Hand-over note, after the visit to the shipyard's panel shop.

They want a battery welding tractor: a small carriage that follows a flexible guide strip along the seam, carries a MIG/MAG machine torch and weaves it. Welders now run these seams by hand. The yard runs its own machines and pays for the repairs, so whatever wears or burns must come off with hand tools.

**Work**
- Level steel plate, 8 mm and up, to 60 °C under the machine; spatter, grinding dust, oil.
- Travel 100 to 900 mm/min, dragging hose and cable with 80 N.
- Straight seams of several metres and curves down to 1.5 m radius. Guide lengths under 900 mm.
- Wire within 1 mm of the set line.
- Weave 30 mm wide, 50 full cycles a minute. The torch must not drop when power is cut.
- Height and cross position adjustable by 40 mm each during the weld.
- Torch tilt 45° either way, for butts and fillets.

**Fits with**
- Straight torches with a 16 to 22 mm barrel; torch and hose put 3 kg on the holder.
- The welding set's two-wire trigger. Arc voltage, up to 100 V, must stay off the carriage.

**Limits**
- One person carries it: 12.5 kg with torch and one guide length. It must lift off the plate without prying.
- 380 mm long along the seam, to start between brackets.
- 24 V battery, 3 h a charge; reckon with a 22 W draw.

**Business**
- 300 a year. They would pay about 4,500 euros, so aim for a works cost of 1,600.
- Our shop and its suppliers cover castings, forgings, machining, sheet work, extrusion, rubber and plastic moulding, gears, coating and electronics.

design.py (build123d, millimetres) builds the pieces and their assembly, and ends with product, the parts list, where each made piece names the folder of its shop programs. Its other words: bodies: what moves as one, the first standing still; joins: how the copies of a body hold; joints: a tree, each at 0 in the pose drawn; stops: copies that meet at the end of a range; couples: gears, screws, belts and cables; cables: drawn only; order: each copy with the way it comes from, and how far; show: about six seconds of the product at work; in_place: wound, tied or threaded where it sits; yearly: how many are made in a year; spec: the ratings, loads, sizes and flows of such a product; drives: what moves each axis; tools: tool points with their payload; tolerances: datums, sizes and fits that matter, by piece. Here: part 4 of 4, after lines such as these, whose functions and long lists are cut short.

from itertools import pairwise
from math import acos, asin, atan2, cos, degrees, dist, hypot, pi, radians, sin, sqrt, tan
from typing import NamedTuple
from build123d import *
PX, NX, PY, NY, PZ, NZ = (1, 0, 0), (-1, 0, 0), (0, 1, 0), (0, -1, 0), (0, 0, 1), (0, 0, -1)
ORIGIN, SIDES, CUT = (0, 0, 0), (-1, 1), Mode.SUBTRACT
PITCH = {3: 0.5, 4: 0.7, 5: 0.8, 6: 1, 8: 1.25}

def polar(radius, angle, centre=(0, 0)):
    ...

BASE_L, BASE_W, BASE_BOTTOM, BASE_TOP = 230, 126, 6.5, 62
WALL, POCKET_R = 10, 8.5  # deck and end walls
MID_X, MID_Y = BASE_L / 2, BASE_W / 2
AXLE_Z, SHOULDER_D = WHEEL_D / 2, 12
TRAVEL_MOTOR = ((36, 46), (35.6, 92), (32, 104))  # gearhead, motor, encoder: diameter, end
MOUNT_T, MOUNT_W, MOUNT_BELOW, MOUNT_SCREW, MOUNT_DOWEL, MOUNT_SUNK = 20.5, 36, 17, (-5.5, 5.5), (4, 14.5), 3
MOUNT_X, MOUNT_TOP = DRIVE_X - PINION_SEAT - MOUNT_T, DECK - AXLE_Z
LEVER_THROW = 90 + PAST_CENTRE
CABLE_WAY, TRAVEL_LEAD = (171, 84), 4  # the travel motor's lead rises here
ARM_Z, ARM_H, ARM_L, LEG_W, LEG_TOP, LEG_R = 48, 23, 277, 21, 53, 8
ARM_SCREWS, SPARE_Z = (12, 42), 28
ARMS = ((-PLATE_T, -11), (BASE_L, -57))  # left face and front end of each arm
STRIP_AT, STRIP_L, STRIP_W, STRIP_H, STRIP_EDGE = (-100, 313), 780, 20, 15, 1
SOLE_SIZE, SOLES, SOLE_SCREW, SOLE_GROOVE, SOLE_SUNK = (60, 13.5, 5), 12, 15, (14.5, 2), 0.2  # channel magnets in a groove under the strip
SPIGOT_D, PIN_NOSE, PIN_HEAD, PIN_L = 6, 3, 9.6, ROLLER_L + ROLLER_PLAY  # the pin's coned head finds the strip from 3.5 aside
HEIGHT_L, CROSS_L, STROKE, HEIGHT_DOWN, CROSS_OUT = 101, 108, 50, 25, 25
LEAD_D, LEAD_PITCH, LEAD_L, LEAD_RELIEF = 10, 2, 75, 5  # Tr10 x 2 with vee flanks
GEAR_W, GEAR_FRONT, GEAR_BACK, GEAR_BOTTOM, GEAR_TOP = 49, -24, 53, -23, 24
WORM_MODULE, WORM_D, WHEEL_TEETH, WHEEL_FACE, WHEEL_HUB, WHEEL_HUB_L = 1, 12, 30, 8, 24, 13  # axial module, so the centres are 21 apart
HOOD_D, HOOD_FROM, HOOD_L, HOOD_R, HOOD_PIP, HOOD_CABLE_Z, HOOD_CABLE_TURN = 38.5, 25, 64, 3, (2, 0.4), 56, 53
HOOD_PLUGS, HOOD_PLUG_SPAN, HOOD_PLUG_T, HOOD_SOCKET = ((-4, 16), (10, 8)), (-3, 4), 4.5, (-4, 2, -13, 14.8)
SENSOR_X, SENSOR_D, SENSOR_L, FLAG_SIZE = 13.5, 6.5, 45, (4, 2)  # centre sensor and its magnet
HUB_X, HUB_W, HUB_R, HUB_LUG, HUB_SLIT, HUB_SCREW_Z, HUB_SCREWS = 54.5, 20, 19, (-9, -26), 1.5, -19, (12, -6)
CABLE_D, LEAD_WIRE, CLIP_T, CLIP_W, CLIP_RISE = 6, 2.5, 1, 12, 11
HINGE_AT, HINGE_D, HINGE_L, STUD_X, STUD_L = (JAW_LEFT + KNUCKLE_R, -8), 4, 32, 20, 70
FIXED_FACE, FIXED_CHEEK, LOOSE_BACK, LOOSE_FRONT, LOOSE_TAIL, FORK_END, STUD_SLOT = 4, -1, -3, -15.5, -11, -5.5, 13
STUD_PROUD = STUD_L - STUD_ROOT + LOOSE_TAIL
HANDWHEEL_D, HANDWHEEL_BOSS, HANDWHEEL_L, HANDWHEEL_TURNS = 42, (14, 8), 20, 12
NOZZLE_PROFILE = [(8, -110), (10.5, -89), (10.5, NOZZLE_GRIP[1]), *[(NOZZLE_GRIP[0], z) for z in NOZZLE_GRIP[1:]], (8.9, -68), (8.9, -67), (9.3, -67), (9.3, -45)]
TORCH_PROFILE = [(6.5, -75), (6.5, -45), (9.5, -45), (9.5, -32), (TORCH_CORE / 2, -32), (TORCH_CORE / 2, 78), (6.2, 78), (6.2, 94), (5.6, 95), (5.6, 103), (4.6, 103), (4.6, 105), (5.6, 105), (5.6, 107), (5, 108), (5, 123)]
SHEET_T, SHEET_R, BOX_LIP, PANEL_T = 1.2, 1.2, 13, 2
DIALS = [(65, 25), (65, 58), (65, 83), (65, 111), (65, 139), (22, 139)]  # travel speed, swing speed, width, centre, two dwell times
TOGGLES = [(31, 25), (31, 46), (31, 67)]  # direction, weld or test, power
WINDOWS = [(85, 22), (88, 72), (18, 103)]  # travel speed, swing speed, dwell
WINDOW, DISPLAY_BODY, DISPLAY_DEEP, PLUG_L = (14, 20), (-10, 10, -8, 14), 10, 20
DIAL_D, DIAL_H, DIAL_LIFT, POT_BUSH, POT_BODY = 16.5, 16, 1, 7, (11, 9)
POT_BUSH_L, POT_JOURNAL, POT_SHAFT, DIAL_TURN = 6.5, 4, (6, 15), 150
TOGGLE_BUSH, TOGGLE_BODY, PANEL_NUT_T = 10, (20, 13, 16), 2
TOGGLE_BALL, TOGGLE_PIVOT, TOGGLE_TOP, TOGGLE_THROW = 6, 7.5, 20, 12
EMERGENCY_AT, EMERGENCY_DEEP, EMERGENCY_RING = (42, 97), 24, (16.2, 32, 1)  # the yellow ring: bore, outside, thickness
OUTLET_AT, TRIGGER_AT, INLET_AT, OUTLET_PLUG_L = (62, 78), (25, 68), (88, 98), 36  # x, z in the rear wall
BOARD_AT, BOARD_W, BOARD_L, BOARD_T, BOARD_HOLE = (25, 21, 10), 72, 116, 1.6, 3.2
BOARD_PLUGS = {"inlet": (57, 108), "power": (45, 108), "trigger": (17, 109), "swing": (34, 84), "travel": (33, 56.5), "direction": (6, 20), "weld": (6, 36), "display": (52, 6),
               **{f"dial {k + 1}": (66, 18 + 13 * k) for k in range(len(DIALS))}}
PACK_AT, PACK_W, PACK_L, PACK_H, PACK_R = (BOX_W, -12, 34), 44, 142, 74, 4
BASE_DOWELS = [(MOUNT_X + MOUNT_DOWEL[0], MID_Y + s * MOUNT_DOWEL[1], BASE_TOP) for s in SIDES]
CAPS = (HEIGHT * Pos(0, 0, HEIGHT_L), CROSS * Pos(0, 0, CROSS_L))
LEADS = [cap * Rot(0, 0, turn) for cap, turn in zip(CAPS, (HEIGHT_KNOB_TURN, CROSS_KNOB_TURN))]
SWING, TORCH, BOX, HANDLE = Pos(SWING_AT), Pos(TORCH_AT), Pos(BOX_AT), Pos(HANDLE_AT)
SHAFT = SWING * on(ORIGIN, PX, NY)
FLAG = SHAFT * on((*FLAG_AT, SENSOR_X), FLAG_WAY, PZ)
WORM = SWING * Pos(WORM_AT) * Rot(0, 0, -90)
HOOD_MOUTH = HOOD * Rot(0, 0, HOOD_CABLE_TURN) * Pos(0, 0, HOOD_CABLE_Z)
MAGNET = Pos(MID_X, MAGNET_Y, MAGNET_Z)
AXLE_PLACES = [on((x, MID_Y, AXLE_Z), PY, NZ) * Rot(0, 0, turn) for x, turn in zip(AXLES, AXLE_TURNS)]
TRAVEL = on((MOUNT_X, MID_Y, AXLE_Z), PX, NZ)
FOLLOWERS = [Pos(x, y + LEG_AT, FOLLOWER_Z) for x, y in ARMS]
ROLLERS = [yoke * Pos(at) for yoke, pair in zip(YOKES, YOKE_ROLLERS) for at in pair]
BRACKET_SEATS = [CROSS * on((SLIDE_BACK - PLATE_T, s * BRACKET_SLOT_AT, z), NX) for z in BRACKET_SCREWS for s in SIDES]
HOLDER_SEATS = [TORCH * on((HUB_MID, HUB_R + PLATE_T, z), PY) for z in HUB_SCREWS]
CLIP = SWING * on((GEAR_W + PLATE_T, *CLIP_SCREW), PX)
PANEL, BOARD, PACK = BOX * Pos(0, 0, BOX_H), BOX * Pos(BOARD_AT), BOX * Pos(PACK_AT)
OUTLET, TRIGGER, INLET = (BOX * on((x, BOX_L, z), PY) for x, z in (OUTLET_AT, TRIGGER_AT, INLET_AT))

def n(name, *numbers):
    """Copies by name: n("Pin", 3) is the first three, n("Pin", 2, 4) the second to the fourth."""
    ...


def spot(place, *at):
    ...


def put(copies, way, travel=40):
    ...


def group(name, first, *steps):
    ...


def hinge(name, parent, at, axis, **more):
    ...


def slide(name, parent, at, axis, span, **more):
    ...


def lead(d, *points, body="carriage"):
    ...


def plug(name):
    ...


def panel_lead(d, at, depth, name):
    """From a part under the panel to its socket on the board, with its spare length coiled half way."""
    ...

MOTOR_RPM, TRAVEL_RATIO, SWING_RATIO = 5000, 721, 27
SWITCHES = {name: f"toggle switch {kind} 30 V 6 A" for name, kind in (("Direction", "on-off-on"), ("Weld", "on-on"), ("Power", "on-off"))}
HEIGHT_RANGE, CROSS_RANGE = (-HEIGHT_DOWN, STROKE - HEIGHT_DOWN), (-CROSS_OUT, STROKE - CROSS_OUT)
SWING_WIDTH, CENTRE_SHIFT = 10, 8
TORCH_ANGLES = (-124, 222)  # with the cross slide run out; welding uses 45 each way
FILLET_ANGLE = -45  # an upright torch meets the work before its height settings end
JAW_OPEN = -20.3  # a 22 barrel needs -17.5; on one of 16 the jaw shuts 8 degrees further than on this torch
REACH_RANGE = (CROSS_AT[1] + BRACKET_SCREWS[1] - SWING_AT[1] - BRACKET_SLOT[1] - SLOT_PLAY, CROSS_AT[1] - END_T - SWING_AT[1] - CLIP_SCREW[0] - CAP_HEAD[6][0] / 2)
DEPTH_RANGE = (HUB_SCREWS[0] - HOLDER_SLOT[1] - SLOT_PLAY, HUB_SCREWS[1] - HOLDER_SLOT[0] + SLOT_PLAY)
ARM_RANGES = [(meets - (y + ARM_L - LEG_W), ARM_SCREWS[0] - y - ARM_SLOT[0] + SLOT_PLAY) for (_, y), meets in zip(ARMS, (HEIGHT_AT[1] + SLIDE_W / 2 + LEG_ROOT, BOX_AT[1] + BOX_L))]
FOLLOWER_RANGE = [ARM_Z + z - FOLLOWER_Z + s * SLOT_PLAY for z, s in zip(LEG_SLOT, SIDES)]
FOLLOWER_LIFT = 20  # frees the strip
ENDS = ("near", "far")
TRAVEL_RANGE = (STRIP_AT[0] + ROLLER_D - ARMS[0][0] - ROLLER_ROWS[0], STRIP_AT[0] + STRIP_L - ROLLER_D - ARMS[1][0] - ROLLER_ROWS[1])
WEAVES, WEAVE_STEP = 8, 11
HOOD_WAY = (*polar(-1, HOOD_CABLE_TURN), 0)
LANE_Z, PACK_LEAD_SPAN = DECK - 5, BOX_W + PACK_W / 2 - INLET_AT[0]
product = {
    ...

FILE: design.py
    "joins": [
        *[[copy, "Base-1", "press"] for copy in n("Mount dowel", 2)],
        *[[copy, "Motor mitre gear-1", "press"] for copy in n("Pinion bearing inner", 2)],
        *[[f"Tyre-{k}", f"Wheel hub-{k}", "overmould"] for k in range(1, 5)],
        ["Holding magnet-1", "Magnet rod-1", "glue"], ["Stop pin-1", "Magnet lever-1", "press"],
        *[[copy, shoe, "glue"] for copy in n("Pole filler", 2) for shoe in n("Pole shoe", 2)],  # epoxy, which seals the seams
        *[[copy, f"{ENDS[k // 2].title()} yoke-1", "press"] for k, copy in enumerate(n("Roller pin", 4))], ["Strip dowel-1", "Guide strip-1", "press"],
        *[[copy, "Nut block-1", "press"] for copy in (*n("Lead nut", 2), *n("Slide bush", 8))], *[[f"Cap bush-{k}", f"Slide cap-{k}", "press"] for k in (1, 2)],
        # Retaining compound, in the caps only. The block is run to each end before the screws there are tightened, so it lines the seats up
        *[[copy, f"Slide cap-{k}", "glue"] for k, bar in enumerate(("Height bar", "Cross bar"), 1) for copy in n(bar, 2)],
        ["Worm bearing inner-1", "Worm-1", "press"], ["Top bearing inner-1", "Worm-1", "press"],
        ["Flanged bearing inner-5", "Swing shaft-1", "press"], ["Centre magnet-1", "Worm wheel-1", "glue"], ["Centre sensor-1", "Gearbox-1", "glue"],
        ["Hose clamp-1", "Motor cap-1", "clamp"], ["Motor cap-1", "Swing motor-1", "press"],  # the soft cap is pushed on, and the hose clamp squeezes it
        ["Hinge pin-1", "Hinged jaw-1", "press"],
        ["Handle bracket-1", "Handle foot-1", "weld"],  # MAG fillets on both faces
        ["Box side-1", "Box shell-1", "weld"], ["Box end-1", "Box shell-1", "weld"],  # TIG corner seams, dressed before coating
        *[[copy, "Box shell-1", "press"] for copy in (*n("Panel clinch nut", 4), *n("Standoff", 4))], *[[copy, "Box end-1", "press"] for copy in n("Strap clinch nut", 4)],
        # Knobs and toggle caps are pushed on by hand, and the plugs are held by their contact springs; all pull off again
        *[[f"Dial knob-{k}", f"Potentiometer shaft-{k}", "press"] for k in range(1, len(DIALS) + 1)],
        ["Toggle cap-1", "Direction toggle-1", "press"], ["Toggle cap-2", "Weld toggle-1", "press"], ["Pack plug-1", "Power inlet-1", "press"],
        ["Loom plug-1", "Encoder socket-1", "press"], ["Sensor plug-1", "Encoder socket-1", "press"],
        *[[copy, "Panel-1", "glue"] for copy in ("Display-1", *n("Weave display", 2))],
        ["Strap pad-1", "Pack strap-1", "glue"], ["Strap pad-1", "Battery-1", "glue"],  # double-sided foam tape: the pack is charged in place, or changed with its strap
        *[[copy, "Battery-1", "glue"] for copy in ("Pack gauge-1", "Pack USB-1", *n("Pack socket", 2))],  # they come fitted in the bought pack
    ],
    "joints": [
        # The tyres drive the carriage on the work plate, which is no piece, and the strip only steers. One length guides 490 mm of run,
        # and each further one 780. That run is a slide along the strip, moved in step with the drive axle
        {**slide("travel", "guide", (MID_X, STRIP_AT[1], STRIP_H), PX, TRAVEL_RANGE, lifts_off=True, comes_out=True), "moves": "carriage"},
        hinge("drive axle", "carriage", spot(AXLE_PLACES[0]), PY), hinge("second axle", "carriage", spot(AXLE_PLACES[1]), PY), hinge("travel pinion", "carriage", spot(TRAVEL), PX),
        # The rotor's own torque holds the lever on or off; the wave washer only takes up its play and damps it
        hinge("magnet lever", "carriage", spot(MAGNET), PY, range=[0, LEVER_THROW], holds_by=["Wave washer-1", "Magnet lever-1"]),
        slide("height slide", "carriage", spot(CAPS[0], 0, 0, -STROKE), PZ, HEIGHT_RANGE, after={"torch angle": FILLET_ANGLE}), hinge("height knob", "carriage", spot(CAPS[0]), PZ),
        slide("cross slide", "height slide", spot(CAPS[1], 0, 0, -STROKE), PY, CROSS_RANGE), hinge("cross knob", "cross slide", spot(CAPS[1]), PY),
        slide("torch reach", "cross slide", spot(BRACKET_SEATS[0]), PY, REACH_RANGE, holds_by=["Bracket washer-1", "Oscillator bracket-1"]),
        hinge("swing", "torch reach", spot(SHAFT, 0, 0, GEAR_W / 2), PX, range=[s * (SWING_WIDTH + CENTRE_SHIFT) for s in SIDES]), hinge("worm", "torch reach", spot(WORM), PZ),
        hinge("torch angle", "swing", spot(SHAFT, 0, 0, HUB_X + HUB_W / 2), PX, range=list(TORCH_ANGLES), after={"cross knob": 360 * CROSS_RANGE[0] / LEAD_PITCH}, holds_by=["Swing hub-1", "Swing shaft-1"]),
        slide("torch depth", "torch angle", spot(HOLDER_SEATS[0]), PZ, DEPTH_RANGE, after={"torch angle": FILLET_ANGLE}, holds_by=["Holder washer-1", "Torch bracket-1"]),
        hinge("clamp wheel", "torch depth", spot(TORCH, STUD_X, LOOSE_TAIL, 0), NY, type="screw", pitch=PITCH[8], range=[0, 360 * STUD_PROUD / PITCH[8]], comes_out=True),
        # The jaw's range ends on this torch; on a thinner one, or on none, it shuts further
        hinge("clamp jaw", "torch depth", spot(TORCH, *HINGE_AT, 0), PZ, range=[JAW_OPEN, 0], after={"clamp wheel": 360 * HANDWHEEL_TURNS}, holds_by=["Clamp wheel-1", "Hinged jaw-1"]),
        *[slide(f"{end} arm", "carriage", (ARMS[k][0], ARM_SCREWS[1], ARM_Z), PY, ARM_RANGES[k], after={f"{end} follower": FOLLOWER_LIFT}, holds_by=[f"Arm washer-{2 * k + 1}", f"Guide arm-{k + 1}"])
          for k, end in enumerate(ENDS)],
        *[slide(f"{end} follower", f"{end} arm", spot(FOLLOWERS[k]), PZ, FOLLOWER_RANGE, holds_by=[f"Follower washer-{k + 1}", f"Guide arm-{k + 1}"]) for k, end in enumerate(ENDS)],
        *[hinge(f"roller {k + 1}", f"{ENDS[k // 2]} follower", spot(roller, 0, 0, -PIN_L / 2), PZ) for k, roller in enumerate(ROLLERS)],
        *[hinge(f"dial {k}", "carriage", spot(PANEL, *at, PANEL_T), PZ, range=[-DIAL_TURN, DIAL_TURN], holds_by=[f"Potentiometer-{k}", f"Potentiometer shaft-{k}"]) for k, at in enumerate(DIALS, 1)],
        *[hinge(f"{name.lower()} toggle", "carriage", spot(PANEL, *at, TOGGLE_PIVOT), PY, range=[-TOGGLE_THROW * (name == "Direction"), TOGGLE_THROW],
                holds_by=[f"{name} switch-1", f"{name} toggle-1"]) for name, at in zip(SWITCHES, TOGGLES)],
    ],
    "stops": [{"joint": joint, "at": at, "between": [moving, fixed]} for joint, span, moving, others in (
        ("magnet lever", (0, LEVER_THROW), "Stop pin-1", ("Base-1", "Base-1")),
        ("height slide", HEIGHT_RANGE, "Nut block-1", ("Slide foot-1", "Slide cap-1")), ("cross slide", CROSS_RANGE, "Nut block-1", ("Slide cap-2", "End plate-1")),
        ("torch reach", REACH_RANGE[:1], "Oscillator bracket-1", ["Bracket screw-3"]), ("torch reach", REACH_RANGE[1:], "Clip screw-1", ["End plate-1"]),
        ("torch depth", DEPTH_RANGE, "Torch bracket-1", n("Holder screw", 2)),
        ("near arm", ARM_RANGES[0], "Guide arm-1", ("Slide foot-1", "Arm screw-1")), ("far arm", ARM_RANGES[1], "Guide arm-2", ("Box shell-1", "Arm screw-3")),
        ("near follower", FOLLOWER_RANGE, "Follower screw-1", ("Guide arm-1", "Guide arm-1")), ("far follower", FOLLOWER_RANGE, "Follower screw-2", ("Guide arm-2", "Guide arm-2")),
    ) for at, fixed in zip(span, others)],
    "couples": [
        {"follows": "travel pinion", "drive": "drive axle", "ratio": 1, "between": ["Motor mitre gear-1", "Axle mitre gear-1"]},
        {"follows": "second axle", "drive": "drive axle", "between": ["Sprocket-2", "Sprocket-1"], "belt": "Chain-1"},
        {"follows": "worm", "drive": "swing", "ratio": -WHEEL_TEETH, "between": ["Worm-1", "Worm wheel-1"]},
        {"follows": "height slide", "drive": "height knob", "ratio": -LEAD_PITCH / 360, "between": ["Lead nut-1", "Lead screw-1"]},
        {"follows": "cross slide", "drive": "cross knob", "ratio": LEAD_PITCH / 360, "between": ["Lead nut-2", "Lead screw-2"]},
    ],
    # Travel: 6.9 rpm on 50 mm wheels is 1,090 mm/min. The motor's 0.023 N m x 721 x 0.6 is 9.9 N m, which the bridge cuts to 6, under the gearhead's 8.
    # Weight and magnet, 310 N, give the tyres 190 N of grip, or 4.75 N m. That is on level steel plate: the magnet does not carry the tractor on a wall or overhead.
    # Swing: 0.4 N m x 30 x 0.42 at the worm is 5 N m, at 6.2 rpm. At 4.5 N m the throated wheel's flanks bear 260 MPa.
    "drives": [
        {"joint": "drive axle", "by": ["Travel motor-1", "Travel motor shaft-1"], "rated": 5, "peak": 6, "speed": 6 * MOTOR_RPM / TRAVEL_RATIO},
        {"joint": "swing", "by": ["Swing motor-1", "Swing motor shaft-1"], "rated": 4.5, "peak": 5, "speed": 6 * MOTOR_RPM / SWING_RATIO / WHEEL_TEETH},
    ],
    "tools": [{"on": "Torch nozzle-1", "at": spot(TORCH, 0, 0, NOZZLE_PROFILE[0][1]), "payload_kg": 3}],

    # 24 V, 2 A: pack, plug and inlet, J1, fuse F1, emergency button and power switch in series on J2, reverse diode, both motor bridges. Either cuts both drives and drops the relay.
    # After a loss of power the controller keeps drives and relay off until the direction switch has stood at off.
    # 5 V, 0.3 A: converter U2 feeds the controller, encoders, centre sensor, potentiometers, displays and relay coil.
    # Travel motor and encoder: bridge U3, J3, six cores through the grommet. Swing motor, encoder and centre sensor: bridge U4, J4, seven cores to the swing socket,
    # and from there a plugged cable to the encoder's board, where the sensor plugs in too. The bridges limit travel to 0.43 A and swing to 0.56 A, which are the peak torques.
    # Torch trigger: the isolated contact of K1, J5, two cores to the socket.
    # Direction switch J6, weld switch J7, displays in a chain on J8, potentiometers J9 to J14: one lead each, with a keyed JST XH plug.
    "cables": [
        lead(4, (spot(OUTLET, 0, 0, -9), NY), (spot(BOARD, *BOARD_PLUGS["swing"], 30), NZ), plug("swing")),
        # The bight behind the box is the slack for both slides and the torch's reach
        lead(CABLE_D, (spot(OUTLET, 0, 0, OUTLET_PLUG_L), PY), ((225, 229, 136), (0.1, 0.7, -0.3)), ((212, 250, 119), (-0.6, 0.15, -0.4)), ((188, 243, 112), (-0.65, -0.6, 0.05)),
             ((119, 173, 125), (-0.75, -0.66, -0.03)), ((62, 120, 124), (-0.55, -0.83, 0.05)),
             (spot(CLIP, CLIP_W, CLIP_RISE, CABLE_D / 2 + CLIP_T), NY, "torch reach"), (spot(CLIP, -CLIP_W, CLIP_RISE, CABLE_D / 2 + CLIP_T), NY, "torch reach"),
             *[(spot(HOOD_MOUTH, 53, HOOD_PLUGS[0][0], z), PZ, "torch reach") for z in (-HOOD_CABLE_Z - 10, -30)],
             *[(spot(HOOD_MOUTH, x, HOOD_PLUGS[0][0], 0), HOOD_WAY, "torch reach") for x in (23, HOOD_PLUG_SPAN[1])]),
        lead(LEAD_WIRE, (spot(SWING, SENSOR_X, WHEEL_HUB / 2 + 1 + SENSOR_L, 0), PY), (spot(SWING, SENSOR_X + 14, GEAR_BACK + 19, 8), (0.8, 0, 0.6)),
             *[(spot(HOOD_MOUTH, 38, HOOD_PLUGS[1][0], z), PZ) for z in (-HOOD_CABLE_Z - 10, -16)],
             *[(spot(HOOD_MOUTH, x, HOOD_PLUGS[1][0], 0), HOOD_WAY) for x in (22, HOOD_PLUG_SPAN[1])], body="torch reach"),
        lead(TRAVEL_LEAD, ((MOUNT_X - TRAVEL_MOTOR[2][1], MID_Y - 4, AXLE_Z + 12), NX), ((MOUNT_X - TRAVEL_MOTOR[2][1] - 14, MID_Y + 8, LANE_Z - 5), (0, 0.93, 0.37)),
             ((MOUNT_X - TRAVEL_MOTOR[2][1], CABLE_WAY[1], LANE_Z), PX), ((CABLE_WAY[0] - 14, CABLE_WAY[1], LANE_Z), PX), ((*CABLE_WAY, BASE_TOP - 1), PZ),
             ((*CABLE_WAY, BASE_TOP + 28), PZ), ((CABLE_WAY[0] + 15, CABLE_WAY[1], BASE_TOP + 43), PX), (spot(BOARD, *BOARD_PLUGS["travel"], 18), NZ), plug("travel")),
        *[{**lead(2, (spot(PACK, PACK_W / 2, PACK_L, INLET_AT[1] - PACK_AT[2] - pole), PY), (spot(INLET, PACK_LEAD_SPAN, pole, PLUG_L), PY),
                  (spot(INLET, PACK_LEAD_SPAN / 2, pole, PLUG_L + PACK_LEAD_SPAN / 2), NX), (spot(INLET, 0, pole, PLUG_L), NY)), "finish": finish}
          for pole, finish in zip(SIDES, ("black rubber", "red plastic"))],
        lead(3, (spot(INLET, 0, 0, -13), NY), (spot(BOARD, *BOARD_PLUGS["inlet"], INLET_AT[1] - BOARD_AT[2] - 18), NZ), plug("inlet")),
        lead(3, (spot(TRIGGER, 0, 0, -9), NY), plug("trigger")),
        *[panel_lead(3, at, TOGGLE_BODY[2], name) for at, name in zip(TOGGLES, ("direction", "weld", "power"))],
        *[panel_lead(LEAD_WIRE, at, POT_BODY[1], f"dial {k}") for k, at in enumerate(DIALS, 1)],
        panel_lead(3, WINDOWS[0], DISPLAY_DEEP, "display"),
        lead(3, (spot(PANEL, EMERGENCY_AT[0], EMERGENCY_AT[1] - 6, -EMERGENCY_DEEP), NZ), (spot(PANEL, 39, 79.5, -EMERGENCY_DEEP - 12), (*polar(1, -105), 0)),
             (spot(PANEL, TOGGLES[2][0] + 5, TOGGLES[2][1] + 1, -TOGGLE_BODY[2]), PZ)),
        *[lead(3, (spot(PANEL, x, y + 8, -DISPLAY_DEEP), NZ), (spot(PANEL, (x + u) / 2, (y + 8 + v) / 2, -DISPLAY_DEEP - 24), (*polar(1, degrees(atan2(v - y - 8, u - x))), 0)),
               (spot(PANEL, u, v, -DISPLAY_DEEP), PZ)) for (x, y), (u, v) in pairwise(WINDOWS)],
    ],
    "order": [
        {"put": ["Base-1"]},
        group("magnet", "Magnet rod-1", put("Holding magnet-1", NY), put("Magnet bridge-1", NY), put("Pole shoe-1", PX), put(n("Pole filler", 2), NX), put("Pole shoe-2", NX), put(n("Bridge screw", 2), NY)),
        {"put": ["@magnet"], "path": [[0, -16, 0], [0, 0, -60]]}, put(n("Deck screw", 4), PZ),
        group("pinion", "Motor mitre gear-1", put(["Pinion bearing outer-1", "Pinion bearing inner-1"], NX), put("Distance ring-1", NX), put(["Pinion bearing outer-2", "Pinion bearing inner-2"], NX)),
        group("travel drive", "Motor mount-1", put(["Travel motor-1", "Travel motor shaft-1"], NX), put(n("Mount screw", 4), PX), put("@pinion", PX), put("Pinion screw-1", NZ)),
        put("@travel drive", NZ, 60), put(n("Mount dowel", 2), PZ), put(n("Deck screw", 5, 6), PZ),
        {"put": ["Axle mitre gear-1"], "path": [[0, 4.5, 0], [0, 0, -50]]},
        group("drive axle", "Axle-1", put("Gear key-1", NZ)), put("@drive axle", PY, 130), put("Short set screw-1", NZ),
        *[put([f"Flanged bearing outer-{k}", f"Flanged bearing inner-{k}"], way, 50) for k, way in ((1, NY), (2, PY), (3, NY))],
        put("Axle-2", PY, 130), put(["Flanged bearing outer-4", "Flanged bearing inner-4"], PY), put(n("Axle keeper", 2), NY), put(n("Axle keeper screw", 2), NY),
        put(n("Axle key", 3), NZ), put(n("Axle key", 4, 6), AXLE_PLACES[1].x_axis.direction), put(n("Sprocket", 2), NY),
        {"put": ["Chain-1"], "in_place": "wound"},  # laid round the sprockets and closed with its connecting link
        put("Chain tensioner-1", NY), put("Tensioner screw-1", NY, 50),
        # Each tyre is vulcanised on its hub in the mould, not pushed on
        *[step for k, way in enumerate((NY, PY, NY, PY), 1) for step in (
            group(f"wheel {k}", f"Wheel hub-{k}", put(f"Tyre-{k}", way)), put(f"@wheel {k}", way), put(f"End washer-{k}", way), put(f"End screw-{k}", way))],
        put("Wave washer-1", PY), group("lever", "Magnet lever-1", put("Stop pin-1", NY), put("Ball knob-1", PY)), put("@lever", PY), put("End washer-5", PY), put("End screw-5", PY),
        put("Bottom cover-1", NZ), put(n("Cover screw", 6), NZ), put("Shield-1", NY), put(n("Shield washer", 2), NY), put(n("Shield screw", 2), NY), put("Eye bolt-1", PX),
        *[put(copies, way) for k, way in ((1, NX), (2, PX)) for copies in (f"Guide arm-{k}", n("Arm washer", 2 * k - 1, 2 * k), n("Arm screw", 2 * k - 1, 2 * k))],
        group("swing drive", ["Swing motor-1", "Swing motor shaft-1", "Gearhead screw-1", "Encoder socket-1"], put("Motor spacer-1", NZ), put("Gearbox lid-1", NZ), put(n("Spacer screw", 4), NZ)),
        group("worm", "Worm-1", put(["Worm bearing outer-1", "Worm bearing inner-1"], NZ), put(["Top bearing outer-1", "Top bearing inner-1"], PZ)),
        group("keyed shaft", "Swing shaft-1", put("Gear key-2", NY)),
        group("oscillator", "Gearbox-1", put("@worm", PZ, 60), put("Worm shim-1", PZ), put("@swing drive", PZ, 60), put(n("Lid screw", 4), PZ),
              group("wheel", "Worm wheel-1", put("Centre magnet-1", -FLAG.z_axis.direction)), put("@wheel", NY, 50), put("@keyed shaft", NX, 90),
              put(["Flanged bearing outer-5", "Flanged bearing inner-5"], PX), put("Circlip-1", PX), put(n("Keeper washer", 2), PX), put(n("Keeper screw", 2), PX),
              put(["Swing bearing outer-1", "Swing bearing inner-1", "Swing bearing seal-1"], NX), put("Shaft washer-1", NX), put("Shaft screw-1", NX),
              put(n("Keeper washer", 3, 4), NX), put(n("Keeper screw", 3, 4), NX),
              # The cap goes on with both leads through its slit, while the sensor still hangs free on its lead
              put("Short set screw-2", NY), put(["Loom plug-1", "Sensor plug-1"], HOOD_MOUTH.x_axis.direction, 20), put("Motor cap-1", PZ, 70), put("Hose clamp-1", PZ, 70),
              put("Centre sensor-1", PY, 50), put("Gearbox cover-1", NY), put(n("Front screw", 2), NY), put("Grease plug-1", NX)),
        group("column", "Height housing-1", put("Slide foot-1", NZ), put(n("Housing screw", 4), NZ)), put("@column", PZ), put(n("Foot screw", 4), PZ),
        *[group(f"cap {k}", f"Slide cap-{k}", put(f"Cap bush-{k}", way), put(f"Lead screw-{k}", way, 90), put(f"Lead wave washer-{k}", back, 80), put(f"Lead circlip-{k}", back, 80))
          for k, way, back in ((1, PZ, NZ), (2, PY, NY))],
        group("slides", "Nut block-1", put("Lead nut-1", NZ, 60), put("Lead nut-2", NY, 60), *[put(n("Slide bush", 2 * k - 1, 2 * k), way) for k, way in enumerate((NZ, PZ, NY, PY), 1)],
              put(n("Cross bar", 2), PY, 110), put("@cap 2", PY, 80), put("Cross housing-1", PX), put(n("Cap screw", 5, 8), PY),
              put("End plate-1", NY), put(n("End plate screw", 4), NY)),
        put("@slides", PZ, 110), put(n("Height bar", 2), PZ, 110), put("@cap 1", PZ, 80), put(n("Cap screw", 4), PZ),
        *[step for k, way in ((1, PZ), (2, PY)) for step in (put([f"Star knob-{k}", f"Knob plug-{k}"], way), put(f"Set screw-{k}", LEADS[k - 1].x_axis.direction, 15))],
        put("Oscillator bracket-1", PX), put(n("Bracket washer", 4), PX), put(n("Bracket screw", 4), PX), put("Clip screw-1", NX), put("Cable clip-1", PX), put("Clip nut-1", PX),
        put("@oscillator", NX), put(n("Gearbox washer", 2), NX), put(n("Gearbox screw", 2), NX, 60),
        group("holder", "Swing hub-1", put("Torch bracket-1", PY), put(n("Holder washer", 2), PY), put(n("Holder screw", 2), PY), put(n("Insulating bush", 2), PY),
              put("Insulator-1", NY), put("Fixed jaw-1", NY), put(n("Clamp washer", 2), PY), put(n("Clamp screw", 2), PY), put("Clamp stud-1", NY), put("Hinged jaw-1", NY, 70), put("Hinge pin-1", PZ),
              put(["Torch body-1", "Torch sleeve-1", "Torch nozzle-1", "Contact tip-1", "Torch ring-1"], NZ, 160), put("Clamp wheel-1", NY, 60)),
        put("@holder", PX), put("Hub screw-1", NY),
        group("box", "Box shell-1", {"put": n("Panel clinch nut", 4), "path": [[0, 0, -10], [-120, 0, 0]]}, put(n("Standoff", 4), NZ),
              put("Box end-1", PX), put(n("Strap clinch nut", 4), NX, 120), put("Box side-1", NX),
              put(["Swing socket-1", "Trigger socket-1", "Power inlet-1"], PY), {"put": [*n("Socket nut", 2), "Inlet nut-1"], "path": [[0, -20, 0], [0, 0, 90]]}),
        {"put": ["@box"], "path": [[0, 0, 5], [120, 0, 0]]}, put(n("Box screw", 4), PZ, 150), put("Grommet-1", PZ, 150), put("Main board-1", PZ, 150), put(n("Board screw", 4), PZ, 150),
        group("panel", "Panel-1", *[put([f"Potentiometer-{k}", f"Potentiometer shaft-{k}"], NZ) for k in range(1, len(DIALS) + 1)],
              *[put([f"{name} switch-1", f"{name} toggle-1"], NZ) for name in SWITCHES], put(["Display-1", *n("Weave display", 2)], NZ),
              put("Emergency ring-1", PZ), put("Emergency button-1", PZ), put("Socket nut-3", NZ),
              put([*n("Dial nut", len(DIALS)), *n("Ring nut", 2), "Toggle nut-1"], PZ), put([*n("Dial knob", len(DIALS)), *n("Toggle cap", 2)], PZ)),
        {"put": ["@panel"], "path": [[0, 0, 25], [120, 0, 0]]}, put(n("Panel screw", 4), PZ, 20),
        group("strap", "Pack strap-1", put("Strap pad-1", NX, 60), put(["Battery-1", "Pack gauge-1", *n("Pack socket", 2), "Pack USB-1"], NX, 60)),
        put("@strap", PX, 60), put(n("Strap screw", 4), PX), put(["Pack plug-1", "Swing plug-1"], PY),
        group("handle", "Handle foot-1", put("Handle bracket-1", PZ), put("Grip-1", NX), put("Grip cap-1", NX), put("Grip screw-1", NX, 110), put("Dome nut-1", PX)),
        put(n("Handle stud", 2), PZ), put("@handle", PZ), put(n("Handle washer", 2), PZ), put(n("Handle lever", 2), PZ),
        group("strip", "Guide strip-1", put(n("Strip magnet", SOLES), NZ), put(n("Strip screw", 2 * SOLES), NZ), put("Strip dowel-1", PX)), put("@strip", PZ),
        *[step for k, end in enumerate(ENDS, 1) for step in (
            *[group(f"roller {r}", f"Roller pin-{r}", put(f"Guide roller-{r}", PZ)) for r in (2 * k - 1, 2 * k)],
            group(f"follower {k}", f"{end.title()} yoke-1", *[put(f"@roller {r}", NZ) for r in (2 * k - 1, 2 * k)], put(f"Follower-{k}", PZ), put(n("Yoke screw", 3 * k - 2, 3 * k), PZ)),
            put(f"@follower {k}", PZ, 70), put(f"Follower washer-{k}", PX), put(f"Follower screw-{k}", PX))],
    ],
    "show": [
        {"move": {"height knob": 1080, "cross knob": -1080, "power toggle": TOGGLE_THROW, "dial 1": -DIAL_TURN}, "seconds": 1},
        {"move": {"weld toggle": TOGGLE_THROW, "direction toggle": TOGGLE_THROW}, "seconds": 0.2},
        *[{"move": {"drive axle": degrees(k * WEAVE_STEP / AXLE_Z), "travel": k * WEAVE_STEP,
                     "swing": SWING_WIDTH * (-1) ** k * (k < WEAVES)}, "seconds": 0.62, "steady": True} for k in range(1, WEAVES + 1)],
        {"move": {"direction toggle": 0}, "seconds": 0.2},
        {"move": {"height knob": -3600, "cross knob": 0}, "seconds": 1.5},
    ],
    "tolerances": {
        "Base": {"general": "ISO 2768-mK", "features": [{"at": [x, y, z - WALL / 2], "size": "H7", "position": 0.02} for x, y, z in BASE_DOWELS]},
        "Motor mount": {"general": "ISO 2768-mK", "features": [{"at": [MOUNT_DOWEL[0], s * MOUNT_DOWEL[1], MOUNT_TOP - 3], "size": "H7", "position": 0.02} for s in SIDES]},
    },
    # Gas, wire and welding current reach the torch through the welding set's own hose, which is no piece.
    "spec": {"grams": 9900, "volts": 24, "watts": 22, "run_hours": 3,
             "flows": [{"of": "argon shielding gas", "bar": 0.1, "in": spot(TORCH, 0, 0, TORCH_PROFILE[-1][1] - 3), "out": spot(TORCH, 4.5, 0, NOZZLE_PROFILE[0][1] + 3), "bore": 2}]},
}
